We sell parts to people who build their own desktop computers. We need a tower-type air cooler for the processor, with a temperature display and lighting on top.

1. **Heat.** It carries 220 W continuously from the chip, in dusty room air of up to 35 °C.
2. **Volume and cost.** 200,000 a year. We aim for a factory cost of 12 US dollars, without the socket kit.
3. **Height.** Cases leave 160 mm above the chip's lid. From 47 mm in front of the chip's centre onwards, memory modules stand 33 mm above the lid, and the cooler must clear them.
4. **Plan.** At most 110 mm from front to back, and at most 70 mm to either side of the chip's centre. Leads don't count.
5. **Mass.** At most 800 g. Most boards stand upright, so the cooler hangs sideways from the socket.
6. **Socket kit.** It exists and will be packed with the cooler. It offers two M3 × 0.5 studs, 81 mm apart, one in front of the chip and one behind. Each stands 4 mm out of a face that lies 8.8 mm above the lid. Lids are 28 mm across or more. The load on the lid must be 200 to 350 N, however hard the customer tightens.
7. **Fitting.** One PH2 screwdriver is enough. The customer can later swap the fan for any standard fan of the same size, without tools.
8. **Fan.** It runs from the board's four-pin 12 V header with PWM control, and lasts 30,000 hours.
9. **Display and lights.** The temperature arrives through the nine-pin USB 2.0 header. The lighting uses the three-pin 5 V addressable header. Display and lights together draw at most 0.5 A.
10. **Maker.** A cooler and fan shop. There is money for one die for all the cooling surfaces, and the oven stops at 200 °C.

## Design

## What 220 W and a hanging tower ask for

If the air may warm by 10 K, 220 W needs 220 / (1.15 × 1,005 × 10) = 0.019 m³/s, or about 69 m³/h through the fins.

The cooler hangs sideways. At the 800 g limit, with the weight taken at the fan's height of 97 mm, the tipping moment is 7.8 N × 97 mm = 0.76 N·m. The least clamp load on the narrowest lid resists with 200 N × 14 mm = 2.8 N·m, so the clamp load is also enough to hold the tower.

Between the memory at 33 mm and the case at 160 mm there are 127 mm for the fan.

## Choosing the layout

| Question | Chosen | Alternative and why it loses |
|---|---|---|
| Fan size | 120 mm | 140 mm doesn't fit in 127 mm. 92 mm has 0.59 of the area, so the air must move 1.7 times as fast |
| Fin block | one, 46 mm deep, fan in front | Two such blocks with the fan and its pads between take 46 + 27 + 46 = 119 mm, over the 110 |
| Fin metal | aluminium, about 290 g | Copper would be 3.3 times as heavy, about 960 g for the fins alone |
| Path from lid to fins | four heat pipes that touch the lid | A 3 mm copper plate under them adds 36 g, a solder joint and cost |
| Clamp load | springs with a fixed travel | A plain M3 screw turned to 0.5 N·m pulls 0.5 / (0.2 × 0.003) = 830 N |
| Holding the fan | two wire clips | Screws need a tool |

The studs stand in front and behind, so the crossbar runs that way and the pipes leave the base sideways. The fins end 23 mm behind the centre. The rear screw's head begins at 36.5 mm, so a driver reaches it from above.

## Four pipes gathered over a small chip

Each 6 mm pipe carries 55 W. Side by side, round pipes would spread over 24 mm, while the chip under the lid is small. Their middles are therefore pressed to 4.8 × 5.2 mm and lie on a 4.8 mm pitch. Skimming 0.1 mm off leaves 0.3 mm of the 0.4 mm wall, and four flats 3.4 mm wide.

Each pipe has one near and one far leg, so eight legs spread the heat across the fins, 27.5 and 49.5 mm from the middle.

The heat goes straight from lid to pipe, so the base can be cheap extruded aluminium. It is nickel plated to take solder. Tin-bismuth solder reflows at 165 °C, within the oven's limit.

## Fifty-four fins from one die

The fins are 0.4 mm thick on a 2.02 mm pitch, which leaves 1.62 mm for air. Each has about 4,640 mm² a side, so the surface is 54 × 2 × 4,640 mm² = 0.50 m².

All share one outline. The top ten get two more collars, from two extra punches in the same die, to hold the cover; only the topmost fin is left flat, with plain holes. The pipe collars are 5.9 mm in the bore, +0.04/−0.06, on pipes of 6 ±0.05 mm. The grip is thus 0.01 to 0.21 mm, and no second soldering is needed.

## A load that doesn't depend on the customer

Each screw turns on to its stud and squeezes a spring until its end lands on the bracket. The spring has 1.4 mm wire, a 7.5 mm mean diameter and 2.25 active coils: 81,400 × 1.4⁴ / (8 × 7.5³ × 2.25) = 41 N/mm. It is 11 mm free and 8.3 mm clamped, so it gives 2.7 × 41.2 = 111 N, or 222 N for the pair.

The crossbar is 2 mm steel. The lever from spring to base edge is 11.5 mm, and beside the holes for its own screws 32 mm of width are left: 111 × 11.5 / (32 × 2² / 6) = 60 MPa.

## The fan and its clips

The impeller has nine blades and runs with 1.1 to 1.3 mm of gap in the frame's throat. An oiled bronze sleeve carries the 3 mm shaft with 0.03 mm of play. Ball bearings would cost more. An oil felt and a glued rear plug keep oil in and dust out.

Each clip hooks into the fan's two front holes on one side and drops into a dovetail in the fins. I estimate 3.5 N a hook. Silicone pads keep the frame off the fins.

## A lit cover in 9.8 mm

The fins end at 147.2 mm, and the cover takes the height to 157 mm. Twelve LEDs shine at the white underside of a mask, which turns their light out to bars along both long sides. The leads run down a duct in the front of the fins.

## Materials and processes

| Pieces | Material | Process and what it asks |
|---|---|---|
| Base | aluminium 6063-T6 | extruded, sawn, drilled: one section throughout |
| Fins | aluminium 1050-H14 | progressive die: one outline, drawn collars |
| Crossbar | steel DC01 | progressive die, tapped, plated: rounded corners |
| Mounting screws | steel C10C | cold-headed, tapped, plated |
| Springs | spring steel | coiled, ends ground, preset |
| Fan frame, impeller, dust plug | PBT-GF30 | moulded: draft, cored corners, blades that don't overlap |
| Rotor cup | steel DC01 | one draw: rounded bottom |
| Shaft | stainless 420 | turned, hardened, ground |
| Cover housing, diffuser, window | ABS, PC, acrylic | moulded: even walls |
| Corner pads | silicone | pressed: undercuts small enough to strip |
| Clips | stainless 301 | wire bending: one radius |
| Mask, labels, thrust pad | PET | die-cut |
| Boards | FR4 | etched, placed, reflowed |

Bought: heat pipes, stator, magnet, sleeve, felt, split washer, segment display, LEDs, plugs, leads, and standard screws, washers and E-clips.

## Order of assembly

1. Nest the pipes sideways in a jig, since their legs cross. Lay on the base, solder, and skim both together.
2. Press the fins on one by one, the ten top fins last.
3. Assemble the screws, springs and crossbar, and screw the bar to the base from below.
4. Press in the cover housing, screw down the board, then add diffuser, mask and window.
5. Build the fan: oil felt, sleeve, motor, rotor, split washer, plug, labels and pads.
6. Clip the fan on and fit the plugs to the leads.

## Check against the brief

| Need | Verdict |
|---|---|
| 220 W | To be tested, in dusty air at 35 °C |
| 12 dollars | Not costed. Quotes for 200,000 a year, with 10.8 million fins from the one die, must settle cost and capacity before release. Direct-touch pipes, an aluminium base, one fin die and a sleeve bearing serve it |
| Height, memory | Met: 157 mm high; the fan's underside is at 37 mm |
| Plan | Met: 96.6 mm deep; 62.9 mm to either side, over the clips |
| 800 g | Met on an estimate of 714 g |
| 200 to 350 N | 222 N at nominal sizes; to be tested with real springs and brackets |
| One PH2 driver, fan swap | Driver: met, but the fan must come off to reach the front screw. Swap: to be tested, since a fan without pads is 2 mm thinner and the clips pull it less, with an estimated 2.5 N a hook |
| Fan header, 30,000 hours | Four-pin plug fitted; PWM control and life to be tested |
| Display and lights, 0.5 A | Keyed plugs fitted for both headers; 0.26 A by sum, with low-current LEDs but without the display's controller (see weak spots); function and current to be tested |
| One die, 200 °C | Met: 165 °C |

**Weak spots**
- Pressing takes an estimated third of the vapour passage in the base, and the heels beside the base bend to a radius of less than 12 mm, or 2 diameters. The pipe maker must confirm 55 W a pipe.
- A bracket face 0.3 mm too high would bring the clamp load under 200 N. One more than 0.4 mm too low would stop the screw at its shoulder instead, and the load would then follow the customer's torque. This stays open: the buyer must give the bracket's height tolerance, and the spring's free length and the screw's shoulder must be reset to keep 200 to 350 N across it. On a 1,000 mm² lid 222 N is only 0.22 MPa, which is modest for thin paste.
- At the 60 mA that a common addressable LED draws at full white, the LEDs alone would take 0.72 A, a clear miss. The display board therefore carries addressable LEDs that draw at most 5 mA a colour, or 15 mA at full white, and lights and display take 12 × 0.015 + 0.4 / 5 = 0.26 A. They are dimmer, so a sample has to settle both the current and whether the light bars are bright enough.
- The controllers of both boards aren't in the model yet. They must be chosen, placed and programmed, and the display controller's current added to the 0.26 A.

design.py (build123d, millimetres) builds the pieces and their assembly, and ends with product, the parts list, where each made piece names the folder of its shop programs. Its other words: bodies: what moves as one, the first standing still; joins: how the copies of a body hold; joints: a tree, each at 0 in the pose drawn; stops: copies that meet at the end of a range; springs: their two ends; cables: drawn only; order: each copy with the way it comes from, and how far; show: about six seconds of the product at work; stands: false if it is held, hung or bolted down; mounted: what a wall, door or bench holds; part_of: the larger machine; yearly: how many are made in a year; spec: the ratings, loads, sizes and flows of such a product; tolerances: datums, sizes and fits that matter, by piece. Part 1 of 2:

FILE: design.py
"""Single-tower processor cooler: four heat pipes, a clipped-on 120 mm fan and a lit display cover."""
import math

from build123d import *


DRAFT = 0.5
SLOPE = 0.012  # draft of round walls, 0.7 degrees
UP = (Align.CENTER, Align.CENTER, Align.MIN)

# Base
BASE_L, BASE_W, BASE_H = 35, 38, 12
LEDGE_W, LEDGE_T = 58, 4
SLOT_W, SLOT_DEEP, SLOT_PITCH, SLOTS = 2, 2.5, 4, 7
RIB_Z, SOLDER_GAP = 4.4, 0.04  # one scalloped groove takes all four pipes, and solder fills the gap and the seams between them

# Heat pipes, bought bent. Each has a near and a far leg; the narrow pair lies in the middle of the base, the wide pair beside it
PIPE_D, PIPE_Z, PIPE_TOP, PIPE_TIP = 6, 2.5, 148.5, 1.2
PIPE_PITCH, PRESSED_H = 4.8, 5.2  # their middles are pressed narrow, and lie side by side
FULL_ABOVE, FULL_BELOW, FULL_ROUND = 0.75, 1, 0.55  # fullness of the pressed section's corners, and of a circle
LEG_Y, INNER_X, OUTER_X = 7.5, 27.5, 49.5
HEEL_PULL = 0.38  # a heel's end tangents, as a share of its chord
# A leg: its place, the end of its heel, and the height and radius of its knee
NARROW_NEAR, NARROW_FAR = (INNER_X, (29.5, 4.2, 13), 33, 40), (OUTER_X, (30, 3.5, 7), 26.5, 15)
WIDE_NEAR, WIDE_FAR = (INNER_X, (31.5, 10, 13), 29, 40), (OUTER_X, (27.5, 10.5, 7), 27, 15)
LEGS = [(sx * x, sy * LEG_Y) for x in (INNER_X, OUTER_X) for sx in (-1, 1) for sy in (-1, 1)]
PUNCHED_GRIP = 0.1  # their interference in the fins' drawn collars, which stretch as they go on
COLLAR_BAND = [-0.06, 0.04]  # limits of the collars' bore, so that the widest still grips the thinnest pipe

# Fin stack
FINS, TOP_FINS, FIN_T, FIN_PITCH, FIN_Z = 44, 10, 0.4, 2.02, 39.7
FIN_X, FIN_Y, FIN_CORNER = 59.5, 23, 4
FIN_H, TOP_FIN_H = FINS * FIN_PITCH, (TOP_FINS - 1) * FIN_PITCH + FIN_T
PLENUM_X, PLENUM, DUCT_X, DUCT_Y = 41, 2, 7, 17  # air gap behind the fan and duct for the leads; the same at the rear
NOTCH_X, NOTCH_MOUTH, NOTCH_ROOT = 55, 10.3, 13.3  # dovetail that keeps the clip in
SKIRT_X, SKIRT_Y = 57.4, 6.4
LOCK_Y, LOCK_W, LOCK_SLOT = 14.5, 5, 0.6  # a pair of hooks, which nest in the next fin's and are drawn as one with them
SEAM_L, SEAM_W, SEAM_DEEP, SEAM_ANGLE = 1.7, 0.25, 0.08, 45  # where one fin's hooks and skirt meet the next
FIX_X, SOCKET_D = 38.5, 5  # the top fins have two more collars, which hold the cover

# Crossbar and sprung mounting screws; the socket's bracket and backplate, sold with the cooler, are counted to the computer
BAR_T, BAR_L, BAR_END, BAR_R = 2, 91, 17, 2
BAR_NOTCH, BAR_NOTCH_DEEP = 28, 1
JOGGLE_Y, JOGGLE_H, JOGGLE_ANGLE = 30.5, 1, 18  # both ends step up beyond the base
JOGGLE_RUN = JOGGLE_H / math.tan(math.radians(JOGGLE_ANGLE))
BAR_SCREW_Y, MOUNT_Y, MOUNT_HOLE = 24.5, 40.5, 5.3
BAR_SCREW_D, BAR_SCREW_HOLE = 3, 3.4  # M3
COLLAR_D, COLLAR_H, COLLAR_SEAT_D, COLLAR_SEAT_DEEP = 5, 1.2, 5.5, 1.5  # tapped collars, sunk in the ledges
HEAD_D, HEAD_H, BARREL_D, STEM_D, STEM_OUT = 8, 2, 5.7, 5, 2.2
STUD_D, STUD_PITCH, STUD_DEEP, STUD_DRILLED, STUD_LEAD = 3, 0.5, 5, 7, 3.6  # M3, for a stud of the socket's bracket, 4 long
CROSS_L, CROSS_W, CROSS_DEEP = 4.6, 1, 2.3  # recess for a PH2 driver, after ISO 4757 H2; its wings end upright
CROSS_CORE, CROSS_MOUTH = 1.8, 2.8  # the cone in its middle, which seats the driver
ECLIP_D, ECLIP_OD, ECLIP_T = 4, 9, 0.7  # DIN 6799
WASHER_T = 1
# The stud's first 1.5 mm lower the tower on to the processor. Then the screw travels until its tip lands on the bracket, at 111 N;
TRAVEL, STROKE = 2, 2.4  # its shoulder would meet the washer 0.4 later
SPRING_OD, SPRING_WIRE, SPRING_COILS, SPRING_FITTED, SPRING_FREE = 8.9, 1.4, 2.25, 10.3, 11
BAR_END_Z = BASE_H + JOGGLE_H
SPRING_Z = BAR_END_Z + BAR_T + WASHER_T
HEAD_Z = SPRING_Z + SPRING_FITTED

# Fan frame; z runs from its rear face to the inlet
FAN, FAN_T, FAN_Z, FAN_WALL = 120, 25, 97, 1.8
HOLE_AT, HOLE_D, BOSS_D, BOSS_PROUD = 52.5, 4.3, 7, 0.8  # 120 mm fan pattern: 4.3 holes on a 105 square
BORE_R, BELL_Z, BELL_R, CREST_R, RING_R, RING_H = 57.5, 20, 59, 60.7, 63.5, 0.8
LIP_W, LIP_L, EDGE_BREAK = 0.8, 46, 0.4
CORNER_AT, CORNER_R = 45, 4
PAD_T, PAD_PROUD, PAD_GAP, PAD_R = 1.5, 1, 0.2, 1.2
STUD, STUD_H, STUD_STEP, STUD_AT = 0.9, 0.2, 1.4, 5.3  # five small squares, on the pads and as the airflow arrow
ARROW_Z, ARROW_STEP = 9.5, 1.1  # it points at the fins
POCKET_R, POCKET_FROM, POCKET_TOP = 60, 21, 22.7  # the corners are cored from the rear
STRUT, STRUT_H, VANE_TOP = [(-17.5, 7.5), (-5, 37.7), (18.5, 60.3)], 3, 4.5
# A strut is a sloping vane, which flares into the frame. A row: way along it, its middle aside and in height, chord, thickness, slope
VANE_ROWS = [(47, 0, 2.5, 4.8, 2.2, -47), (50.5, 0.15, 2.6, 4.9, 2.3, -40), (54, 0.8, 2.85, 6, 2.5, -17),
             (57, 2.2, 3, 9.5, 2.8, -2), (60, 3.5, 3, 14, 2.8, 0), (65, 2, 3, 17, 2.8, 0)]
CORE_D, LEAD_STRUT_W, CROWN, CHANNEL_W, CHANNEL_H = 1.3, 8, 1, 5.4, 1.4  # the lead lies in the lower strut
KEEPERS, KEEPER_W, KEEPER_T, KEEPER_GAP, KEEPER_WINDOW = (19, 38), 2.5, 1.2, 1.4, 7  # two fingers kink and grip it
SEAT_R, RIM_R, LEAD_WINDOW, LEAD_WINDOW_AT, CHANNEL_MOUTH = 20.5, 19.4, (10, 12), (12.4, -6), (14.7, -9.5)
TUBE_D, TUBE_TOP, FOOT_D, FOOT_H = 10, 17.3, 13, 3.4
MOUTH_D, WELL_D, PLUG_D, PLUG_WALL, PLUG_FLOOR = 4, 7.6, 7.4, 0.9, 1.3  # the plug shuts the bush in against a step
RIB_W, RIB_GRIP = 0.25, 0.09  # the ribs are narrow, so that they give way to the bush before the tube does
GLUE_WELL_D, GLUE_WELL_DEEP = 9, 1.4  # round the plug, for its glue and the stub of its gate

# Impeller. A blade row: radius, then angle and height of the leading edge and of the trailing edge
BLADES, TIP_R, TIP_ROUND, TIP_CENTRE, TIP_HEADING = 9, 56.4, 1.6, (55, 5.5), 73
BLADE_ROWS = [(17, -57.5, 12.5, -90, 7), (26, -38, 15, -68.5, 7), (35, -21, 17, -51.5, 7),
              (44, -6, 19.5, -39, 7), (53, 5.5, 21.5, -31, 7), (62, 13.5, 24, -27, 7)]
BLADE_T, BLADE_EDGE, CAMBER = 1.8, 1.1, 0.05
HUB_R, HUB_Z, HUB_BELT, HUB_TOP, HUB_ROUND, HUB_WALL = 20.9, 5, 9.5, 24, 2.5, 2
HUB_BOSS_D, HUB_BOSS_Z = 6.5, 18.3
GATE_WELL_D, GATE_WELL_DEEP, SPOT_D, SPOT_DEEP = 6, 0.5, 2, 0.6  # the gate is sunk under the label, and a drill's point takes its stub
LABEL_D, LABEL_T = 36, 0.2

# Motor and bearing, with a bought wound stator
SHAFT_D, SHAFT_L, SHAFT_PLAY, SHAFT_DOME, KNURL_D, KNURL_L = 3, 20.5, 0.03, 0.6, 3.1, 4  # the knurl is drawn plain
NECK_D, NECK_Z, NECK_W = 2.5, 1.8, 0.6
BUSH_D, BUSH_Z, BUSH_L, FELT_D, FELT_T = 7, 4.5, 11, 6, 1
RETAINER_D, RETAINER_T, THRUST_D, THRUST_T = 5, 0.5, 5, 0.5
SHAFT_Z = PLUG_FLOOR + THRUST_T
CUP_D, CUP_H, CUP_T, CUP_R, CUP_HOLE = 38, 15.5, 0.6, 1.5, 10
CUP_Z = HUB_TOP - HUB_WALL - CUP_H
# The magnet is set flush with the cup's rim, 1 mm over the Hall latch. Its middle is forward of the stator's, so it draws the shaft on to the thrust pad
MAGNET_D, MAGNET_BORE, MAGNET_H = 36.7, 33.8, 13.5
STATOR_D, STATOR_Z, STATOR_H, TOOTH_W = 32.8, 8, 6, 4
SHOE_T, SHOE_TAPER, SHOE_ANGLE = 2, 0.9, 80  # the air gap narrows the way the fan turns, which parks the rotor past its dead point
HALL_R, HALL_ANGLE = 16, 43  # the Hall latch: under the magnet's inner edge, 2 degrees before the slot between two shoes
COIL_FROM, COIL_TO, COIL_T = 7, 13, 2.2
LEAD_HOLE, PIN_HOLE = 0.8, 1
PIN_D, PINS = 0.8, [(-6, 6), (-6, -6)]
BOARD_T, DRIVER_D, DRIVER_HOLE = 1, 38, 10.3
FAN_PADS = [(8.8 + 2.2 * i, -2.5) for i in range(4)]

# Fan clip: its corners from the hook to the finger loop, about the fan's axis
WIRE_D, WIRE_R, CLIP_X = 1, 1.5, 60.8
CLIP = [(54, -44, 51.7), (54, -50.6, 51.7), (CLIP_X, -50.6, 50.7), (CLIP_X, -39, 50.7), (CLIP_X, -36.7, 33.6),
        (CLIP_X, -22.3, 22.8), (CLIP_X, -8.2, 22.8), (55.6, -12.3, 22.8), (55.6, -12.3, 8.4), (62.4, -4.3, 8.4)]
CLIP_PATH = CLIP + [(x, y, -z) for x, y, z in reversed(CLIP)]

# Cover; z runs from the top fin
COVER_L, COVER_W, COVER_H, COVER_R, COVER_WALL = 121, 2 * FIN_Y, 9.8, 1.6, 1.5
END_X, END_H, POST_H, POST_Y, POST_T, COVER_PLAY = 55.5, 4.5, 7.5, 20, 1.3, 0.15
DIMPLE, DIMPLE_DEEP, DIMPLE_PITCH, DIMPLES, DIMPLE_Z = 1, 0.3, (1.6, 1.35), (24, 2), 2.4
HOOK_X, HOOK_W, HOOK_T, HOOK_WINDOW, BARB, BARB_Z, BARB_H = 52.5, 6, 1, 1.3, 0.4, 7.1, 1.2
CATCH_PLAY = 0.05
WINDOW_L, WINDOW_W, WINDOW_T, WINDOW_R, WINDOW_LAP = 114, 40, 1.1, 1.5, 3
WINDOW_GATE, GATE_ROOM = 10, 0.6  # the window's seat is relieved beside its gate, either way round
MASK_T, MASK_LAP = 0.1, 1  # opaque tape, white below, holds the window and turns the light out to the diffuser
STANDOFF_D, STANDOFF_H, TIP_HOLE = 6.4, 3.2, 7
PEG_L, PEG_GRIP, PEG_BORE, PEG_NECK = 10, 0.09, 2.3, 1.9  # two pegs are pressed into the fins' collars
SLIT_W, SLIT_L = 1.2, 5  # and the cover's screws spread their split ends, as in wall plugs
PANEL_L, PANEL_W, FIX_HOLE, DISPLAY = 100, 41, 3.2, (40, 14, 4)
LIGHTS, LIGHT_PITCH, LIGHT_Y = 6, 18.5, 13  # two rows, set back from the light bars so that their light mixes
LED_SIZE = (2.2, 2, 0.84)
LED_AT = [((i - (LIGHTS - 1) / 2) * LIGHT_PITCH, side * LIGHT_Y) for side in (-1, 1) for i in range(LIGHTS)]
OUTLET, OUTLET_Y, RELIEF_HOLE = (14, 2.6), -18.6, 1.5  # each core loops through the board, over the fins' duct
LEAD_PADS = [(-6 + 2 * i, -14) for i in range(7)]
LIGHT_PADS, USB_PADS = LEAD_PADS[:3], LEAD_PADS[3:]
RELIEFS = [(x, OUTLET_Y) for x, y in LEAD_PADS]

# Keyed plugs for the motherboard's 2.54 mm headers
PLUG_X, PLUG_L, HEADER = -112, 14, 2.54  # the leads are drawn at about half their length
FAN_PLUG_Y, USB_PLUG_Y, LIGHT_PLUG_Y = -24, -40, -10
KEY_H = 2  # the fan plug lies on its two ribs, which flank the header's tab at pins 1 to 3
# The way that each core goes into, in pitches from the plug's middle
FAN_WAYS = (-1.5, -0.5, 0.5, 1.5)  # 4-wire fan header, Molex 47053, pins 1 to 4: ground, 12 V, speed signal, PWM
USB_WAYS = (2, 1, 0, -1)  # 9-pin USB 2.0 header, pins 2, 4, 6, 8: 5 V, D-, D+, ground; pin 9 is the blank
LIGHT_WAYS = (1.5, 0.5, -1.5)  # 3-pin ARGB header, pins 1, 2, 4: 5 V, data, ground; pin 3 is the blank

FAN_Y = -FIN_Y - PAD_PROUD
COVER_Z = FIN_Z + FIN_H + TOP_FIN_H
AT_FAN = Location((0, FAN_Y, FAN_Z), (90, 0, 0))
AT_COVER = Location((0, 0, COVER_Z))


def polar(r, angle, z=0):
    return Vector(r * math.cos(math.radians(angle)), r * math.sin(math.radians(angle)), z)


def all_round(quarter):
    """An outline that is symmetric both ways, from its first quarter."""
    half = quarter + [(x, -y) for x, y in reversed(quarter)]
    return (half + [(-x, -y) for x, y in half])[::-1]


FIN_OUTLINE = all_round([
    (DUCT_X, DUCT_Y), (DUCT_X, FIN_Y - PLENUM), (PLENUM_X, FIN_Y - PLENUM), (PLENUM_X + PLENUM, FIN_Y),
    (FIN_X - FIN_CORNER, FIN_Y), (FIN_X, FIN_Y - FIN_CORNER), (FIN_X, NOTCH_MOUTH), (NOTCH_X, NOTCH_ROOT),
    (NOTCH_X, SKIRT_Y + 2), (SKIRT_X, SKIRT_Y + 0.5)])
HOOKS = [sorted((y + s * LOCK_SLOT / 2, y + s * LOCK_W / 2)) for y in (-LOCK_Y, LOCK_Y) for s in (-1, 1)]
FIN_FLANGES = [(side * x, *span) for side in (-1, 1) for x, spans in [(FIN_X, HOOKS), (SKIRT_X, [(-SKIRT_Y, SKIRT_Y)])] for span in spans]
PIPE_COLLARS = [(leg, PIPE_D - PUNCHED_GRIP) for leg in LEGS]
TOP_COLLARS = PIPE_COLLARS + [((x, 0), SOCKET_D) for x in (-FIX_X, FIX_X)]
BAR_OUTLINE = all_round([
    (BAR_END / 2, BAR_L / 2), (BASE_L / 2, LEDGE_W / 2), (BASE_L / 2, BAR_NOTCH / 2 + 2),
    (BASE_L / 2 - BAR_NOTCH_DEEP, BAR_NOTCH / 2)])
STUDS = [(STUD_AT - i * STUD_STEP, STUD_AT - j * STUD_STEP) for i, j in [(2, 0), (1, 0), (0, 0), (0, 1), (0, 2)]]


def oval(x, y, slope=0, above=FULL_ROUND, below=FULL_ROUND):
    """An ellipse of those half axes; with more fullness, its corners above or below are squarer."""
    ends = [polar(r, slope + 90 * i) for i, r in enumerate((x, y, x, y, x))]
    with BuildLine() as outline:
        for a, b, full in zip(ends, ends[1:], (above, above, below, below)):
            Bezier(a, a + b * full, b + a * full, b)
    return Face(outline.wire())


def pipe_section(rounded=0, gap=0):
    """A heat pipe's section, from 0 as it is pressed in the base to 1 where it is round."""
    pressed = (PIPE_PITCH / 2 + gap, PRESSED_H / 2 + gap, 0, FULL_ABOVE, FULL_BELOW)
    tube = (PIPE_D / 2, PIPE_D / 2, 0, FULL_ROUND, FULL_ROUND)
    return oval(*(a + (b - a) * rounded for a, b in zip(pressed, tube)))


def base_section():
    with BuildSketch() as section:
        Rectangle(BASE_W, BASE_H, align=(Align.CENTER, Align.MIN))
        with Locations((0, BASE_H - LEDGE_T / 2)):
            Rectangle(LEDGE_W, LEDGE_T)
        with Locations((0, BASE_H)), GridLocations(SLOT_PITCH, 0, SLOTS, 1):
            RectangleRounded(SLOT_W, 2 * SLOT_DEEP, 0.4, mode=Mode.SUBTRACT)
        Rectangle(3 * PIPE_PITCH, 2 * RIB_Z, mode=Mode.SUBTRACT)
        Rectangle(4 * PIPE_PITCH + 2 * SOLDER_GAP, 2 * PIPE_Z, mode=Mode.SUBTRACT)
        with Locations((0, PIPE_Z)), GridLocations(PIPE_PITCH, 0, 4, 1):
            add(pipe_section(gap=SOLDER_GAP), mode=Mode.SUBTRACT)
    return section.sketch


def make_base():
    with BuildPart() as base:
        with BuildSketch(Plane.YZ):
            add(base_section())
        extrude(amount=BASE_L / 2, both=True)
        with GridLocations(0, 2 * BAR_SCREW_Y, 1, 2):
            Hole(BAR_SCREW_HOLE / 2)
            with Locations((0, 0, BASE_H)):
                Hole(COLLAR_SEAT_D / 2, COLLAR_SEAT_DEEP)
    return base.part


def pipe_half(y, leg_x, heel_end, knee_z, radius):
    """From the middle of the base to one tip. The heel bends up and fans out, and on its way the section turns round again."""
    start, end, knee, tip = Vector(BASE_L / 2, y, PIPE_Z), Vector(heel_end), Vector(leg_x, LEG_Y, knee_z), (leg_x, LEG_Y, PIPE_TOP - PIPE_TIP)
    pull = HEEL_PULL * (end - start).length
    with BuildLine():
        heel = Bezier(start, start + (pull, 0, 0), end - (knee - end).normalized() * pull, end)
    with BuildLine() as leg:
        FilletPolyline(end, knee, tip, radius=radius)
    steps = [i / 6 for i in range(7)]
    across = [Plane(heel @ t, x_dir=Vector(0, 1, 0) - (heel % t) * (heel % t).Y, z_dir=heel % t) for t in steps]
    pressed = [plane * pipe_section(t * t * (3 - 2 * t)) for plane, t in zip(across[:-1], steps)]
    with BuildSketch(across[-1]) as tube:
        Circle(PIPE_D / 2)
    with BuildPart() as half:
        extrude(pressed[0], BASE_L / 2, dir=(-1, 0, 0))
        loft([*pressed, tube.sketch.face()])
        sweep(tube.sketch, leg.line)
        with Locations(tip):
            Cone(PIPE_D / 2, PIPE_D / 3, PIPE_TIP, align=UP)
    return half.part


def heat_pipe(y, left, right):
    with BuildPart() as pipe:
        add(pipe_half(y, *left))
        mirror(about=Plane.YZ, mode=Mode.REPLACE)
        add(pipe_half(y, *right))
        split(bisect_by=Plane.XY)  # skimmed with the base
    return pipe.part


def make_narrow_heat_pipe():
    return heat_pipe(0.5 * PIPE_PITCH, NARROW_NEAR, NARROW_FAR)


def make_wide_heat_pipe():
    return heat_pipe(1.5 * PIPE_PITCH, WIDE_FAR, WIDE_NEAR)


def fin_stack(count, height, collars):
    with BuildPart() as fin:
        with BuildSketch():
            Polygon(*FIN_OUTLINE, align=None)
        extrude(amount=FIN_T)
        with BuildSketch():  # collars and folded edges
            for at, d in collars:
                with Locations(at):
                    Circle(d / 2 + FIN_T)
            for x, y0, y1 in FIN_FLANGES:
                with Locations((x - math.copysign(FIN_T / 2, x), (y0 + y1) / 2)):
                    Rectangle(FIN_T, y1 - y0)
        extrude(amount=FIN_PITCH)
        for at, d in collars:
            with Locations(at):
                Hole(d / 2)
        for side in (Plane.YZ, Plane.YZ.rotated((0, 0, 180))):
            with BuildSketch(side.offset(FIN_X)):  # seams of the nested hooks
                with Locations((0, (FIN_T + FIN_PITCH) / 2)), GridLocations(2 * LOCK_Y, 0, 2, 1):
                    with Locations(*[Location((s * LOCK_W / 5, 0), s * SEAM_ANGLE) for s in (-1, 1)]):
                        Rectangle(SEAM_L, SEAM_W)
            with BuildSketch(side.offset(SKIRT_X)):  # and of the skirts
                with Locations((0, FIN_PITCH - SEAM_W)):
                    Rectangle(2 * SKIRT_Y, SEAM_W)
        extrude(amount=-SEAM_DEEP, mode=Mode.SUBTRACT)
    with BuildPart() as stack:
        with Locations(*[(0, 0, i * FIN_PITCH) for i in range(count)]):
            add(fin.part)
        if height < count * FIN_PITCH:  # the last fin is flat
            split(bisect_by=Plane.XY.offset(height), keep=Keep.BOTTOM)
    return stack.part


def make_fin_stack():
    return fin_stack(FINS, FIN_H, PIPE_COLLARS)


def make_top_fins():
    return fin_stack(TOP_FINS, TOP_FIN_H, TOP_COLLARS)


def make_crossbar():
    with BuildPart() as bar:
        with BuildSketch() as outline:
            Polygon(*BAR_OUTLINE, align=None)
            fillet(outline.vertices(), BAR_R)
        extrude(amount=2 * BAR_T)
        with BuildSketch(Plane.YZ):
            with BuildLine():
                low, high = BAR_T / 2, BAR_T / 2 + JOGGLE_H
                end = [(JOGGLE_Y, low), (JOGGLE_Y + JOGGLE_RUN, high), (BAR_L, high)]
                FilletPolyline(*[(-y, z) for y, z in reversed(end)], *end, radius=BAR_R + BAR_T / 2)
                offset(amount=BAR_T / 2)
            make_face()
        extrude(amount=BASE_L, both=True, mode=Mode.INTERSECT)
        with GridLocations(0, 2 * MOUNT_Y, 1, 2):
            Hole(MOUNT_HOLE / 2)
        with GridLocations(0, 2 * BAR_SCREW_Y, 1, 2):
            Cylinder(COLLAR_D / 2, COLLAR_H, align=(Align.CENTER, Align.CENTER, Align.MAX))
            Hole(BAR_SCREW_D / 2)
    return bar.part


# The mounting screw's levels, from the underside of its head
STEP_Z, ECLIP_Z = SPRING_Z + STROKE - HEAD_Z, BAR_END_Z - HEAD_Z
STEM_Z = ECLIP_Z - STEM_OUT
CROSS = all_round([(CROSS_W / 2, CROSS_L / 2), (CROSS_W / 2, CROSS_W / 2), (CROSS_L / 2, CROSS_W / 2)])

def screw_blank():
    """The mounting screw as it is headed."""
    with BuildSketch() as half:
        Polygon((0, STEM_Z), (STEM_D / 2, STEM_Z), (STEM_D / 2, STEP_Z), (BARREL_D / 2, STEP_Z), (BARREL_D / 2, 0),
                (HEAD_D / 2, 0), (HEAD_D / 2, HEAD_H), (CROSS_MOUTH / 2, HEAD_H),
                (CROSS_CORE / 2, HEAD_H - CROSS_DEEP), (0, HEAD_H - CROSS_DEEP), align=None)
        fillet(half.vertices().group_by(Axis.X)[-1].sort_by(Axis.Y)[-1], 1.2)
        fillet(half.vertices().filter_by(lambda v: abs(v.Y) < 0.01 and v.X > BARREL_D / 2 + 0.1), 0.3)
        chamfer(half.vertices().group_by(Axis.Y)[0].sort_by(Axis.X)[-1], 0.3)
    return half.sketch


def make_mounting_screw():
    with BuildPart() as screw:
        with BuildSketch(Plane.XZ):
            add(screw_blank())
            with Locations((ECLIP_D / 2, ECLIP_Z)):
                Rectangle(1, ECLIP_T + 0.05, align=(Align.MIN, Align.MAX), mode=Mode.SUBTRACT)
            core = (STUD_D - STUD_PITCH) / 2
            with Locations((0, STEM_Z)):
                Polygon((0, 0), (STUD_LEAD / 2, 0), (STUD_D / 2, (STUD_LEAD - STUD_D) / 2), (STUD_D / 2, STUD_DEEP), (core, STUD_DEEP),
                        (core, STUD_DRILLED), (0, STUD_DRILLED + 0.6 * core), align=None, mode=Mode.SUBTRACT)
        revolve()
        with BuildSketch(Plane.XY.offset(HEAD_H)):
            Polygon(*CROSS, align=None)
        extrude(amount=-CROSS_DEEP, mode=Mode.SUBTRACT)
    return screw.part


def ring(outside, bore, height):
    with BuildPart() as part:
        Cylinder(outside / 2, height, align=UP)
        if bore:
            Hole(bore / 2)
    return part.part


def make_mounting_spring():
    return ring(SPRING_OD, SPRING_OD - 2 * SPRING_WIRE, SPRING_FITTED)


def make_e_clip():
    with BuildPart() as clip:
        add(ring(ECLIP_OD, ECLIP_D, ECLIP_T))
        Box(ECLIP_OD, 0.83 * ECLIP_D, ECLIP_T, align=(Align.MIN, Align.CENTER, Align.MIN), mode=Mode.SUBTRACT)
    return clip.part


def pan_screw(d, length, head_d, head_h, point=0.35, cross=False):
    with BuildPart() as screw:
        Cylinder(head_d / 2, head_h, align=UP)
        fillet(screw.edges().sort_by(Axis.Z)[-1], 0.7 * head_h)
        with Locations((0, 0, point - length)):
            Cylinder(d / 2, length - point, align=UP)
        with Locations((0, 0, -length)):
            Cone(max(d / 2 - point, 0.3), d / 2, point, align=UP)
        with BuildSketch(Plane.XY.offset(head_h)):
            if cross:
                Rectangle(d, 0.7)
                Rectangle(0.7, d)
            else:
                RegularPolygon(d / 3, 6, major_radius=False)
        extrude(amount=-0.6 * head_h, mode=Mode.SUBTRACT)
    return screw.part


def strut_arc(turn=0):
    return Edge.make_three_point_arc(*STRUT).rotate(Axis.Z, turn)


def channel_plan():
    with BuildSketch() as plan:
        SlotArc(strut_arc(180), CHANNEL_W)
    return plan.sketch


def on_strut(distance, turn=180):
    """A place on a strut, by default the lower one, so far from its root, with x along the strut."""
    arc = strut_arc(turn)
    return Plane(arc @ (distance / arc.length), x_dir=arc % (distance / arc.length), z_dir=(0, 0, 1))


def across_strut(distance, turn=0):
    place = on_strut(distance, turn)
    return Plane(place.origin, x_dir=place.y_dir, z_dir=place.x_dir)


def vane(section=oval):
    """The upper strut; section draws a row from its half chord, half thickness and slope."""
    rows = [across_strut(distance) * Pos(aside, z) * section(chord / 2, thickness / 2, slope)
            for distance, aside, z, chord, thickness, slope in VANE_ROWS]
    with BuildPart() as strut:
        sweep(rows[0], strut_arc().trim(0, VANE_ROWS[0][0] / strut_arc().length))
        loft(rows)
    return strut.part


def struts():
    with BuildPart() as spider:
        with PolarLocations(0, 3, -90, 270):
            add(vane())
        Cylinder(RIM_R, FAN_T, mode=Mode.SUBTRACT)
        with BuildSketch(across_strut(0, 180)):  # the lead's strut, with a crowned back
            Rectangle(LEAD_STRUT_W, STRUT_H, align=(Align.CENTER, Align.MIN))
            with Locations((0, STRUT_H)):
                Ellipse(LEAD_STRUT_W / 2, CROWN)
        sweep(path=strut_arc(180))
        with Locations((0, 0, STRUT_H)):
            Cylinder(RIM_R, FAN_T, align=UP, mode=Mode.SUBTRACT)
        Cylinder(BELL_R + 0.4, FAN_T, mode=Mode.INTERSECT)
    return spider.part


def make_fan_frame():
    half, post, mid = FAN / 2, FAN / 2 - PAD_T, FAN_T / 2
    sunk, inside = PAD_T - PAD_PROUD, FAN / 2 - FAN_WALL
    with BuildPart() as pocket:
        with BuildSketch():
            a, b, c = CORNER_AT - FAN_WALL, post - FAN_WALL, HOLE_AT - BOSS_D / 2
            Polygon((POCKET_FROM, POCKET_FROM), (inside, POCKET_FROM), (inside, a), (b, a), (b, c), (c, c), (c, b), (a, b),
                    (a, inside), (POCKET_FROM, inside), align=None)
        extrude(amount=POCKET_TOP, taper=DRAFT)
        Cone(POCKET_R, POCKET_R + 1.5 * FAN_T * SLOPE, FAN_T, align=UP, mode=Mode.SUBTRACT)
    with BuildPart() as bore:
        with BuildSketch(Plane.XZ):  # flared at both ends, with a raised ring round the inlet
            with BuildLine():
                throat, crest = (BORE_R + (BELL_Z - STRUT_H) * SLOPE, BELL_Z), (BELL_R, FAN_T + RING_H - 0.1)
                Polyline(crest, (CREST_R, crest[1]), (RING_R, FAN_T), (FAN, FAN_T), (FAN, 2 * FAN_T), (0, 2 * FAN_T), (0, 0),
                         (BELL_R, 0), (BORE_R, STRUT_H), throat)
                TangentArc(throat, crest, tangent=(SLOPE, 1))
            make_face()
        revolve()
        with PolarLocations(half, 4):  # the ring runs on along each side as a narrow lip
            Box(2 * LIP_W, LIP_L, 2 * crest[1], mode=Mode.SUBTRACT)
    with BuildPart() as frame:
        with BuildSketch(Plane.XY.offset(mid)) as outline:
            RectangleRounded(2 * post, 2 * post, CORNER_R)
            Rectangle(FAN, 2 * CORNER_AT)
            Rectangle(2 * CORNER_AT, FAN)
        extrude(amount=mid + RING_H, taper=DRAFT)
        extrude(outline.sketch, -mid, taper=DRAFT)
        add(bore.part, mode=Mode.SUBTRACT)
        rim = frame.edges().filter_by(GeomType.LINE).filter_by(lambda e: e.center().Z > FAN_T - 0.1 and e.length > POCKET_FROM)
        chamfer(rim.filter_by(lambda e: max(abs(e.center().X), abs(e.center().Y)) > half - 0.2), EDGE_BREAK)
        with PolarLocations(0, 4):
            add(pocket.part, mode=Mode.SUBTRACT)
            with Locations((CORNER_AT, CORNER_AT, sunk - 2), (CORNER_AT, CORNER_AT, FAN_T - sunk)):  # seats of the pads
                Box(half, half, 2, align=Align.MIN, mode=Mode.SUBTRACT)
        with GridLocations(2 * HOLE_AT, 2 * HOLE_AT, 2, 2):
            with Locations((0, 0, -BOSS_PROUD), (0, 0, FAN_T - sunk)):
                Cylinder(BOSS_D / 2, sunk + BOSS_PROUD, align=UP)
            with Locations((0, 0, mid), Location((0, 0, mid), (180, 0, 0))):
                Cone(HOLE_D / 2, HOLE_D / 2 + FAN_T * SLOPE, FAN_T, align=UP, mode=Mode.SUBTRACT)
        with BuildSketch(Plane.XZ):  # the motor seat's rim, stepped round the driver board
            Polygon((SEAT_R - FAN_WALL, 0), (SEAT_R - STRUT_H * SLOPE, 0), (SEAT_R, STRUT_H), (SEAT_R - 0.1, VANE_TOP), (RIM_R - 0.1, VANE_TOP),
                    (RIM_R - 0.1, STRUT_H), (SEAT_R - FAN_WALL, STRUT_H), align=None)
        revolve()
        add(struts())
        Cylinder(SEAT_R - 1, FAN_WALL, align=UP)
        Cylinder(FOOT_D / 2, FOOT_H, align=UP)
        with Locations((0, 0, FOOT_H)):
            Cone(TUBE_D / 2, TUBE_D / 2 - (TUBE_TOP - FOOT_H) * SLOPE, TUBE_TOP - FOOT_H, align=UP)
        step = BUSH_Z + BUSH_L
        Cone(WELL_D / 2, WELL_D / 2 - step * SLOPE, step, align=UP, mode=Mode.SUBTRACT)
        with BuildSketch(Plane.XY.offset(BUSH_Z + 0.5)):  # crush ribs centre the bush
            for turn in (0, 60, 120):
                Rectangle(WELL_D, RIB_W, rotation=turn)
            Circle((BUSH_D - RIB_GRIP) / 2, mode=Mode.SUBTRACT)
        extrude(amount=BUSH_L - 0.5)
        for d, depth in [(GLUE_WELL_D, GLUE_WELL_DEEP), (FELT_D, step + FELT_T), (MOUTH_D, TUBE_TOP)]:
            Cone(d / 2 + 0.25, d / 2, depth, align=UP, mode=Mode.SUBTRACT)
        with BuildSketch():
            add(channel_plan())
            with Locations(CHANNEL_MOUTH):
                Circle(CHANNEL_W / 2)
            Circle(BORE_R - 1, mode=Mode.INTERSECT)
        extrude(amount=CHANNEL_H, mode=Mode.SUBTRACT)
        keepers = [on_strut(distance).location * Rot(Z=180 * i) for i, distance in enumerate(KEEPERS)]
        with BuildSketch():
            with Locations(*keepers):
                Rectangle(KEEPER_WINDOW, LEAD_STRUT_W)
            add(channel_plan(), mode=Mode.INTERSECT)
        extrude(amount=VANE_TOP, mode=Mode.SUBTRACT)
        with Locations(*keepers), Locations((0, KEEPER_GAP - CHANNEL_W / 2)):
            Box(KEEPER_W, CHANNEL_W - 1, KEEPER_T, align=(Align.CENTER, Align.MIN, Align.MIN))
        with BuildSketch():
            with Locations(LEAD_WINDOW_AT):
                RectangleRounded(*LEAD_WINDOW, 1)
            Circle(SEAT_R - FAN_WALL - 0.5, mode=Mode.INTERSECT)
        extrude(amount=STRUT_H, mode=Mode.SUBTRACT)
        with BuildSketch(Plane.YZ.offset(-half - STUD_H)):  # airflow arrow
            with Locations(*[(i * ARROW_STEP, ARROW_Z + abs(i) * ARROW_STEP) for i in range(-2, 3)]):
                Rectangle(STUD, STUD)
        extrude(amount=2 * STUD_H)
    return frame.part


def make_corner_pad():
    near, far, depth = CORNER_AT + PAD_GAP - HOLE_AT, FAN / 2 - HOLE_AT, FAN_T / 2 + PAD_PROUD
    with BuildPart() as pad:
        with BuildSketch():
            with Locations((near, near)):
                RectangleRounded(far - near, far - near, PAD_R, align=Align.MIN)
        extrude(amount=depth)
        fillet(pad.edges().group_by(Axis.Z)[-1], 0.8)
        with BuildSketch():
            with Locations((far - PAD_T, far - PAD_T)):
                RectangleRounded(2 * FAN_T, 2 * FAN_T, CORNER_R, align=Align.MAX)
        extrude(amount=depth - PAD_T, mode=Mode.SUBTRACT)
        with Locations(*[(x, y, depth) for x, y in STUDS]):
            Box(STUD, STUD, 2 * STUD_H)
        Hole(BOSS_D / 2)
        chamfer(pad.edges().filter_by(GeomType.CIRCLE).filter_by(lambda e: e.radius > 3).group_by(Axis.Z)[-1], 0.3)
        mirror(about=Plane.XY)
    return pad.part


def blade_chords():
    """For each row: the ends of the blade's front face, and its crown between them."""
    for r, lead, lead_z, trail, trail_z in BLADE_ROWS:
        a, b = polar(r, lead, lead_z), polar(r, trail, trail_z)
        yield a, (a + b) / 2 + (0, 0, CAMBER * (a - b).length), b


def make_blade():
    edge, thick, sections = Vector(0, 0, BLADE_EDGE), Vector(0, 0, BLADE_T), []
    for a, crown, b in blade_chords():
        with BuildLine() as section:
            ThreePointArc(a, crown, b)
            Line(b, b - edge)
            ThreePointArc(b - edge, crown - thick, a - edge)
            Line(a - edge, a)
        sections.append(Face(section.wire()))
    with BuildPart() as blade:
        loft(sections)
        Cylinder(TIP_R, FAN_T, align=UP, mode=Mode.INTERSECT)
        with BuildSketch(Plane(polar(*TIP_CENTRE), x_dir=polar(1, TIP_HEADING), z_dir=(0, 0, 1))):  # rounds the leading tip
            Rectangle(4 * TIP_ROUND, 4 * TIP_ROUND, align=(Align.MIN, Align.CENTER))
            Circle(TIP_ROUND, mode=Mode.SUBTRACT)
        extrude(amount=FAN_T, mode=Mode.SUBTRACT)
    return blade.part


def make_impeller():
    with BuildPart() as impeller:
        with BuildSketch(Plane.XZ):  # the hub is widest at the blades' roots
            Polygon((0, HUB_Z), (HUB_R - (HUB_BELT - HUB_Z) * SLOPE, HUB_Z), (HUB_R, HUB_BELT),
                    (HUB_R - (HUB_TOP - HUB_BELT) * SLOPE, HUB_TOP), (0, HUB_TOP), align=None)
        revolve()
        fillet(impeller.edges().sort_by(Axis.Z)[-1], HUB_ROUND)
        with PolarLocations(0, BLADES):
            add(make_blade())
        with Locations((0, 0, CUP_Z)):  # moulded round the rotor cup and the shaft
            add(cup_form(0), mode=Mode.SUBTRACT)
        Cylinder(CUP_D / 2, CUP_Z, align=UP, mode=Mode.SUBTRACT)
        with Locations((0, 0, HUB_BOSS_Z)):
            Cone(HUB_BOSS_D / 2, HUB_BOSS_D / 2 + 0.3, CUP_Z + CUP_H - HUB_BOSS_Z, align=UP)
        with Locations((0, 0, SHAFT_Z)):
            add(make_shaft(), mode=Mode.SUBTRACT)
        with Locations((0, 0, HUB_TOP - GATE_WELL_DEEP)):
            Cone(GATE_WELL_D / 2 - GATE_WELL_DEEP, GATE_WELL_D / 2, GATE_WELL_DEEP, align=UP, mode=Mode.SUBTRACT)
        with Locations((0, 0, HUB_TOP - GATE_WELL_DEEP - SPOT_DEEP)):
            Cone(0, SPOT_D / 2, SPOT_DEEP, align=UP, mode=Mode.SUBTRACT)
    return impeller.part


def make_shaft():
    r = (SHAFT_D - SHAFT_PLAY) / 2
    with BuildPart() as shaft:
        with BuildSketch(Plane.XZ):
            with BuildLine():
                TangentArc((0, 0), (r, SHAFT_DOME), tangent=(1, 0))
                Polyline((r, SHAFT_DOME), (r, SHAFT_L), (0, SHAFT_L), (0, 0))
            make_face()
            with Locations((NECK_D / 2, NECK_Z)):
                Rectangle(r, NECK_W, align=Align.MIN, mode=Mode.SUBTRACT)
            with Locations((0, SHAFT_L - KNURL_L)):
                Rectangle(KNURL_D / 2, KNURL_L, align=Align.MIN)
        revolve()
    return shaft.part


def cup_form(inset):
    """The rotor cup's outside, or with an inset its inside; the floor is at the top."""
    with BuildPart() as form:
        Cylinder(CUP_D / 2 - inset, CUP_H - inset, align=UP)
        fillet(form.edges().sort_by(Axis.Z)[-1], CUP_R + CUP_T - inset)
    return form.part


def make_rotor_cup():
    with BuildPart() as cup:
        add(cup_form(0))
        add(cup_form(CUP_T), mode=Mode.SUBTRACT)
        Hole(CUP_HOLE / 2)
    return cup.part


def make_magnet_ring():
    return ring(MAGNET_D, MAGNET_BORE, MAGNET_H)


def make_stator():
    board_top, r, tip = FOOT_H + BOARD_T, STATOR_D / 2, SHOE_ANGLE / 2
    with BuildSketch() as pole:
        with BuildLine():
            face = ThreePointArc(polar(r - SHOE_TAPER, -tip), polar(r - SHOE_TAPER / 2, 0), polar(r, tip))
            back = CenterArc((0, 0), r - SHOE_T, -tip, SHOE_ANGLE)
            Line(face @ 0, back @ 0)
            Line(face @ 1, back @ 1)
        make_face()
        Rectangle(r - SHOE_T, TOOTH_W, align=(Align.MIN, Align.CENTER))
    with BuildPart() as stator:
        with BuildSketch(Plane.XY.offset(STATOR_Z)):
            with PolarLocations(0, 4):
                add(pole.sketch)
        extrude(amount=STATOR_H)
        with Locations((0, 0, board_top)):
            Cylinder(FOOT_D / 2, STATOR_Z + STATOR_H - board_top, align=UP)
        for x, y in PINS:
            with Locations((x, y, FOOT_H - 0.8)):
                Cylinder(PIN_D / 2, 4, align=UP)
            with Locations(Location((0, 0, board_top + 1.4), math.degrees(math.atan2(y, x)))):
                Box(math.hypot(x, y) + 1, 2, 1.2, align=(Align.MIN, Align.CENTER, Align.MIN))
        with Locations((0, 0, FOOT_H)):  # the bobbin's bore has the tube's taper
            bore = (TUBE_D + 0.04) / 2
            Cone(bore, bore - TUBE_TOP * SLOPE, TUBE_TOP, align=UP, mode=Mode.SUBTRACT)
    return stator.part


def make_stator_coil():
    with BuildPart() as coil:
        with BuildSketch(Plane.YZ.offset(COIL_FROM)):
            RectangleRounded(TOOTH_W + 2 * COIL_T, STATOR_H + 2 * COIL_T, COIL_T)
            Rectangle(TOOTH_W, STATOR_H, mode=Mode.SUBTRACT)
        extrude(amount=COIL_TO - COIL_FROM)
    return coil.part


def make_driver_board():
    with BuildPart() as board:
        add(ring(DRIVER_D, DRIVER_HOLE, BOARD_T))
        with Locations(*PINS):
            Hole(PIN_HOLE / 2)
        with Locations(*FAN_PADS):
            Hole(LEAD_HOLE / 2)
    return board.part


def make_dust_plug():
    with BuildPart() as plug:
        Cone(PLUG_D / 2, PLUG_D / 2 - BUSH_Z * SLOPE, BUSH_Z, align=UP)
        with Locations((0, 0, PLUG_FLOOR)):
            bore = PLUG_D / 2 - PLUG_WALL - BUSH_Z * SLOPE
            Cone(bore - BUSH_Z * SLOPE, bore, BUSH_Z, align=UP, mode=Mode.SUBTRACT)
    return plug.part


def make_thrust_pad():
    return ring(THRUST_D, 0, THRUST_T)


def make_split_washer():
    with BuildPart() as washer:
        add(ring(RETAINER_D, NECK_D + 0.05, RETAINER_T))
        Box(RETAINER_D, 0.3, RETAINER_T, align=(Align.MIN, Align.CENTER, Align.MIN), mode=Mode.SUBTRACT)
    return washer.part


def make_label():
    return ring(LABEL_D, 0, LABEL_T)


def make_fan_clip():
    with BuildPart() as clip:
        with BuildLine():
            FilletPolyline(*CLIP_PATH, radius=WIRE_R)
        with BuildSketch(Plane(CLIP[0], z_dir=Vector(CLIP[1]) - CLIP[0])):
            Circle(WIRE_D / 2)
        sweep()
    return clip.part

def make_cover_housing():
    x, y = COVER_L / 2, COVER_W / 2
    with BuildPart() as housing:
        with BuildSketch():  # floor; the end's features are mirrored
            RectangleRounded(COVER_L, COVER_W, 0.8)
            with Locations((END_X, 0)):
                Rectangle(x, 2 * POST_Y, align=(Align.MIN, Align.CENTER), mode=Mode.SUBTRACT)
        extrude(amount=COVER_WALL)
        with BuildSketch(Plane.XY.offset(COVER_WALL)) as post:
            Polygon((END_X - COVER_WALL, POST_Y), (x, POST_Y), (x, y), (x - POST_T, y), (x - POST_T, POST_Y + POST_T),
                    (END_X - COVER_WALL, POST_Y + POST_T), align=None)
            fillet(post.vertices().group_by(Axis.X)[-1].sort_by(Axis.Y)[-1], 0.8)
            mirror(about=Plane.XZ)
        extrude(amount=POST_H - COVER_WALL, dir=(0, 0, 1), taper=DRAFT)
        with BuildSketch(Plane.XZ):  # recessed end wall with its dimples
            Polygon((END_X - COVER_WALL, COVER_WALL), (END_X, COVER_WALL), (END_X, END_H), (END_X - COVER_WALL + 0.15, END_H), align=None)
        extrude(amount=POST_Y + POST_T / 2, both=True)
        with BuildSketch(Plane.YZ.offset(END_X)):
            with Locations((0, DIMPLE_Z)), GridLocations(*DIMPLE_PITCH, *DIMPLES):
                Rectangle(DIMPLE, DIMPLE)
        extrude(amount=-DIMPLE_DEEP, mode=Mode.SUBTRACT)
        for z, inner, outer, width in [(COVER_WALL, HOOK_T + 0.2, 0.1, HOOK_W + 0.3), (BARB_Z, HOOK_T, 0, HOOK_W)]:
            with BuildSketch(Plane.XY.offset(z)):  # snap hook, beside a window in the floor
                with Locations((HOOK_X - outer, 0)):
                    Rectangle(inner - outer, width, align=(Align.MAX, Align.CENTER))
        loft()
        with BuildSketch(Plane.XZ):
            Polygon((HOOK_X - HOOK_T, BARB_Z), (HOOK_X + BARB, BARB_Z), (HOOK_X + BARB, BARB_Z + 0.3),
                    (HOOK_X - 0.2, BARB_Z + BARB_H), (HOOK_X - HOOK_T + 0.1, BARB_Z + BARB_H), align=None)
        extrude(amount=HOOK_W / 2, both=True)
        with Locations((HOOK_X - 0.1, 0)):
            Box(HOOK_WINDOW, HOOK_W, COVER_WALL, align=(Align.MIN, Align.CENTER, Align.MIN), mode=Mode.SUBTRACT)
        with Locations((FIX_X, 0)):
            Cylinder(STANDOFF_D / 2, STANDOFF_H, align=UP)
        with Locations((FIX_X, 0, -PEG_L)):
            root = (SOCKET_D + PEG_GRIP) / 2
            Cone(root - PEG_L * math.tan(math.radians(DRAFT)), root, PEG_L, align=UP)
            Cone(PEG_NECK / 2, PEG_BORE / 2, PEG_L + STANDOFF_H, align=UP, mode=Mode.SUBTRACT)
        with BuildSketch(Plane.XY.offset(-PEG_L)):
            with Locations((FIX_X, 0)):
                Rectangle(STANDOFF_D, SLIT_W)
        extrude(amount=SLIT_L, taper=DRAFT, mode=Mode.SUBTRACT)
        split(bisect_by=Plane.YZ)
        mirror(about=Plane.YZ)
        with Locations(*LEGS):
            Cylinder(TIP_HOLE / 2, 2 * COVER_WALL, mode=Mode.SUBTRACT)
        with BuildSketch():  # way out for the leads
            with Locations((0, OUTLET_Y)):
                RectangleRounded(*OUTLET, 1)
        extrude(amount=COVER_WALL, mode=Mode.SUBTRACT)
    return housing.part


def make_diffuser():
    inner, low = WINDOW_L / 2 - WINDOW_LAP, END_H + COVER_PLAY
    with BuildPart() as diffuser:
        with BuildSketch(Plane.XY.offset(POST_H)):
            RectangleRounded(COVER_L, COVER_W, COVER_R + 0.2)
        extrude(amount=COVER_H - POST_H)
        fillet(diffuser.edges().group_by(Axis.Z)[-1], COVER_R)
        with BuildSketch(Plane.XY.offset(POST_H)):  # light bars along both sides
            bar = COVER_W / 2 - POST_Y - POST_T - COVER_PLAY
            with GridLocations(0, COVER_W - bar, 1, 2):
                Rectangle(COVER_L - 2 * (POST_T + COVER_PLAY) - 1, bar)
        extrude(amount=COVER_WALL - POST_H, taper=DRAFT)
        with BuildSketch(Plane.XZ):  # undercut ends
            Polygon((inner, low), (END_X, low), (COVER_L / 2 - 0.3, POST_H), (inner, POST_H), align=None)
            mirror(about=Plane.YZ)
        extrude(amount=POST_Y - COVER_PLAY, both=True)
        with BuildSketch(Plane.XY.offset(COVER_H)):
            RectangleRounded(WINDOW_L, WINDOW_W, WINDOW_R)
            RectangleRounded(WINDOW_GATE + 4 * GATE_ROOM, WINDOW_W + 2 * GATE_ROOM, GATE_ROOM)
        extrude(amount=-WINDOW_T - MASK_T, mode=Mode.SUBTRACT)
        Box(2 * inner, WINDOW_W - 2 * WINDOW_LAP, 2 * COVER_H, mode=Mode.SUBTRACT)
        shelf = inner - HOOK_X
        with Locations((0, 0, low)), GridLocations(2 * inner - shelf, 0, 2, 1):  # catches for the hooks
            Box(shelf, HOOK_W + 2, BARB_Z - CATCH_PLAY - low, align=UP)
    return diffuser.part


def make_light_mask():
    with BuildPart() as mask:
        with BuildSketch():
            RectangleRounded(WINDOW_L - 2 * COVER_PLAY, WINDOW_W - 2 * COVER_PLAY, WINDOW_R)
            RectangleRounded(DISPLAY[0] - 2 * MASK_LAP, DISPLAY[1] - 2 * MASK_LAP, MASK_LAP, mode=Mode.SUBTRACT)
        extrude(amount=MASK_T)
    return mask.part


def make_window():
    with BuildPart() as window:
        with BuildSketch():
            RectangleRounded(WINDOW_L - 2 * COVER_PLAY, WINDOW_W - 2 * COVER_PLAY, WINDOW_R)
        extrude(amount=WINDOW_T)
    return window.part


def make_display_board():
    with BuildPart() as board:
        Box(PANEL_L, PANEL_W, BOARD_T, align=UP)
        with GridLocations(2 * FIX_X, 0, 2, 1):
            Hole(FIX_HOLE / 2)
        with Locations(*LEAD_PADS):
            Hole(LEAD_HOLE / 2)
        with Locations(*RELIEFS):
            Hole(RELIEF_HOLE / 2)
    return board.part


def make_segment_display():
    length, width, height = DISPLAY
    with BuildPart() as display:
        Box(length, width, height, align=UP)
        with BuildSketch(Plane.XY.offset(height)):
            with GridLocations(length / 4, 0, 4, 1):
                with GridLocations(0, 5, 1, 3):
                    Rectangle(4, 1)
                with GridLocations(5.4, 5, 2, 2):
                    Rectangle(1, 3.8)
        extrude(amount=-0.2, mode=Mode.SUBTRACT)
    return display.part


def make_led():
    with BuildPart() as led:
        Box(*LED_SIZE, align=UP)
    return led.part


def make_plug(ways, rows, blank=None):
    """A header plug, keyed by a blank way or else by two ribs."""
    with BuildPart() as plug:
        Box(PLUG_L, ways * HEADER, rows * HEADER, align=(Align.MAX, Align.CENTER, Align.MIN))
        if blank is None:
            with Locations((0, HEADER / 2, HEADER)), GridLocations(0, 3 * HEADER - 1, 1, 2):
                Box(PLUG_L, 1, KEY_H, align=(Align.MAX, Align.CENTER, Align.MIN))
        with BuildSketch(Plane.YZ.offset(-PLUG_L)):
            places = GridLocations(HEADER, HEADER, ways, rows).local_locations
            with Locations((0, rows * HEADER / 2)), Locations(*[place for i, place in enumerate(places) if i != blank]):
                Rectangle(1, 1)
        extrude(amount=6, mode=Mode.SUBTRACT)
    return plug.part


def flat_lead(starts, stations, ends):
    """One cable a core: its own first points, then stations of (middle, heading, the way the cores lie side by side), then its own end."""
    return [{"d": CORE_D, "finish": "white plastic", "through": [["tower", list(at), heading] for at, heading in start] + [
        ["tower", list(Vector(at) + Vector(across).normalized() * CORE_D * (i - (len(starts) - 1) / 2)), heading]
        for at, heading, across in stations] + [["tower", ends[i], LEFT]]} for i, start in enumerate(starts)]


def in_plug(y, ways, z=HEADER / 2):
    """The ends of a lead's cores, each at its way of the plug."""
    return [[PLUG_X, y + way * HEADER, z] for way in ways]


def in_strut(distance, depth=CHANNEL_H - CORE_D / 2):
    """A station of the fan's lead."""
    place = on_strut(distance)
    (x, y, _), (dx, dy, _) = place.origin, place.x_dir
    return (x, FAN_Y - depth, FAN_Z + y), [dx, 0, dy], (-dy, 0, dx)


def looped(pads):
    """The first points of the cores that rise from the display board and go down through their relief holes."""
    top = PANEL_Z + BOARD_T
    return [[((x, y, top), ABOVE), ((x, (y + OUTLET_Y) / 2, top + 2), FRONT), ((x, OUTLET_Y, top), DOWN), ((x, OUTLET_Y, COVER_Z), DOWN)]
            for x, y in pads]


DOWN, LEFT, BACK, FRONT, ABOVE = [0, 0, -1], [-1, 0, 0], [0, 1, 0], [0, -1, 0], [0, 0, 1]
PANEL_Z = COVER_Z + STANDOFF_H
LEADS = flat_lead([[((x, FAN_Y - FOOT_H, FAN_Z + y), BACK)] for x, y in FAN_PADS], [
    ((12.8, FAN_Y - 1, 91), [0.2, 0, -1], (1, 0, 0)), in_strut(5),
    *[station for at in KEEPERS for station in (in_strut(at - 4.5), in_strut(at, KEEPER_T + CORE_D / 2), in_strut(at + 4.5))],
    in_strut(46), in_strut(52, -1), ((-20, -22.6, 41), [-1, 0, -0.1], (0, 0, -1)),
    ((-38, -22.3, 37), [-1, 0, -0.45], (0.3, 0.2, -1)), ((-47, -23, 33), [-1, -0.2, -0.4], (0, 1, -0.5)),
    ((-56, -26, 30.5), [-1, 0, -0.6], (0.4, 0.3, -1)), ((-66, -26, 24), [-1, 0, -0.4], (0, 1, -0.6)),
    ((-78, -26, 22), [-1, 0, -0.2], (0, 0.5, -1))], in_plug(FAN_PLUG_Y, FAN_WAYS, KEY_H + HEADER / 2))
LEADS += flat_lead(looped(USB_PADS), [
    ((3, -19.8, 141), DOWN, (1, 0, 0)), ((3, -19.8, 120), DOWN, (1, 0, 0)), ((0, -19.8, 44), DOWN, (1, 0, 0)),
    ((-6, -21, 34.5), [-1, -0.2, -0.5], (0.4, -0.8, -0.6)), ((-22, -25, 32), [-1, -0.1, -0.25], (0.1, -0.5, -1)),
    ((-41, -29, 26.5), [-1, -0.1, -0.3], (0.2, -0.3, -1)), ((-62, -32, 22), [-1, -0.1, -0.15], (0, -0.5, -1)),
    ((-80, -33, 21.5), [-1, -0.1, -0.1], (0, -1, -0.3))], in_plug(USB_PLUG_Y, USB_WAYS))
LEADS += flat_lead(looped(LIGHT_PADS), [
    ((-4, -18.2, 141), DOWN, (1, 0, 0)), ((3, -18.2, 129), DOWN, (1, 0, 0)), ((1, -18.2, 42), DOWN, (1, 0, 0)),
    ((-6, -18.5, 29.5), [-1, 0, -0.5], (0.3, -1, -0.3)), ((-20, -20, 27), [-1, 0, -0.15], (0, -1, 0)),
    ((-52, -22, 18), [-1, 0, -0.35], (0, -1, -0.2)), ((-74, -21, 14.2), [-1, 0.1, -0.1], (0, -1, -0.6))], in_plug(LIGHT_PLUG_Y, LIGHT_WAYS))

if __name__ == "__main__":
    narrow, wide, pad, coil, clip, label = make_narrow_heat_pipe(), make_wide_heat_pipe(), make_corner_pad(), make_stator_coil(), make_fan_clip(), make_label()
    mount, spring, e_clip, washer = make_mounting_screw(), make_mounting_spring(), make_e_clip(), ring(10, 5.3, WASHER_T)
    bar_screw, cover_screw = pan_screw(BAR_SCREW_D, 6, 5.7, 1.65), pan_screw(2.9, 16, 5.5, 2.4, 2.3, cross=True)
    led = make_led()
    sides, quarters = (-1, 1), (0, 90, 180, 270)
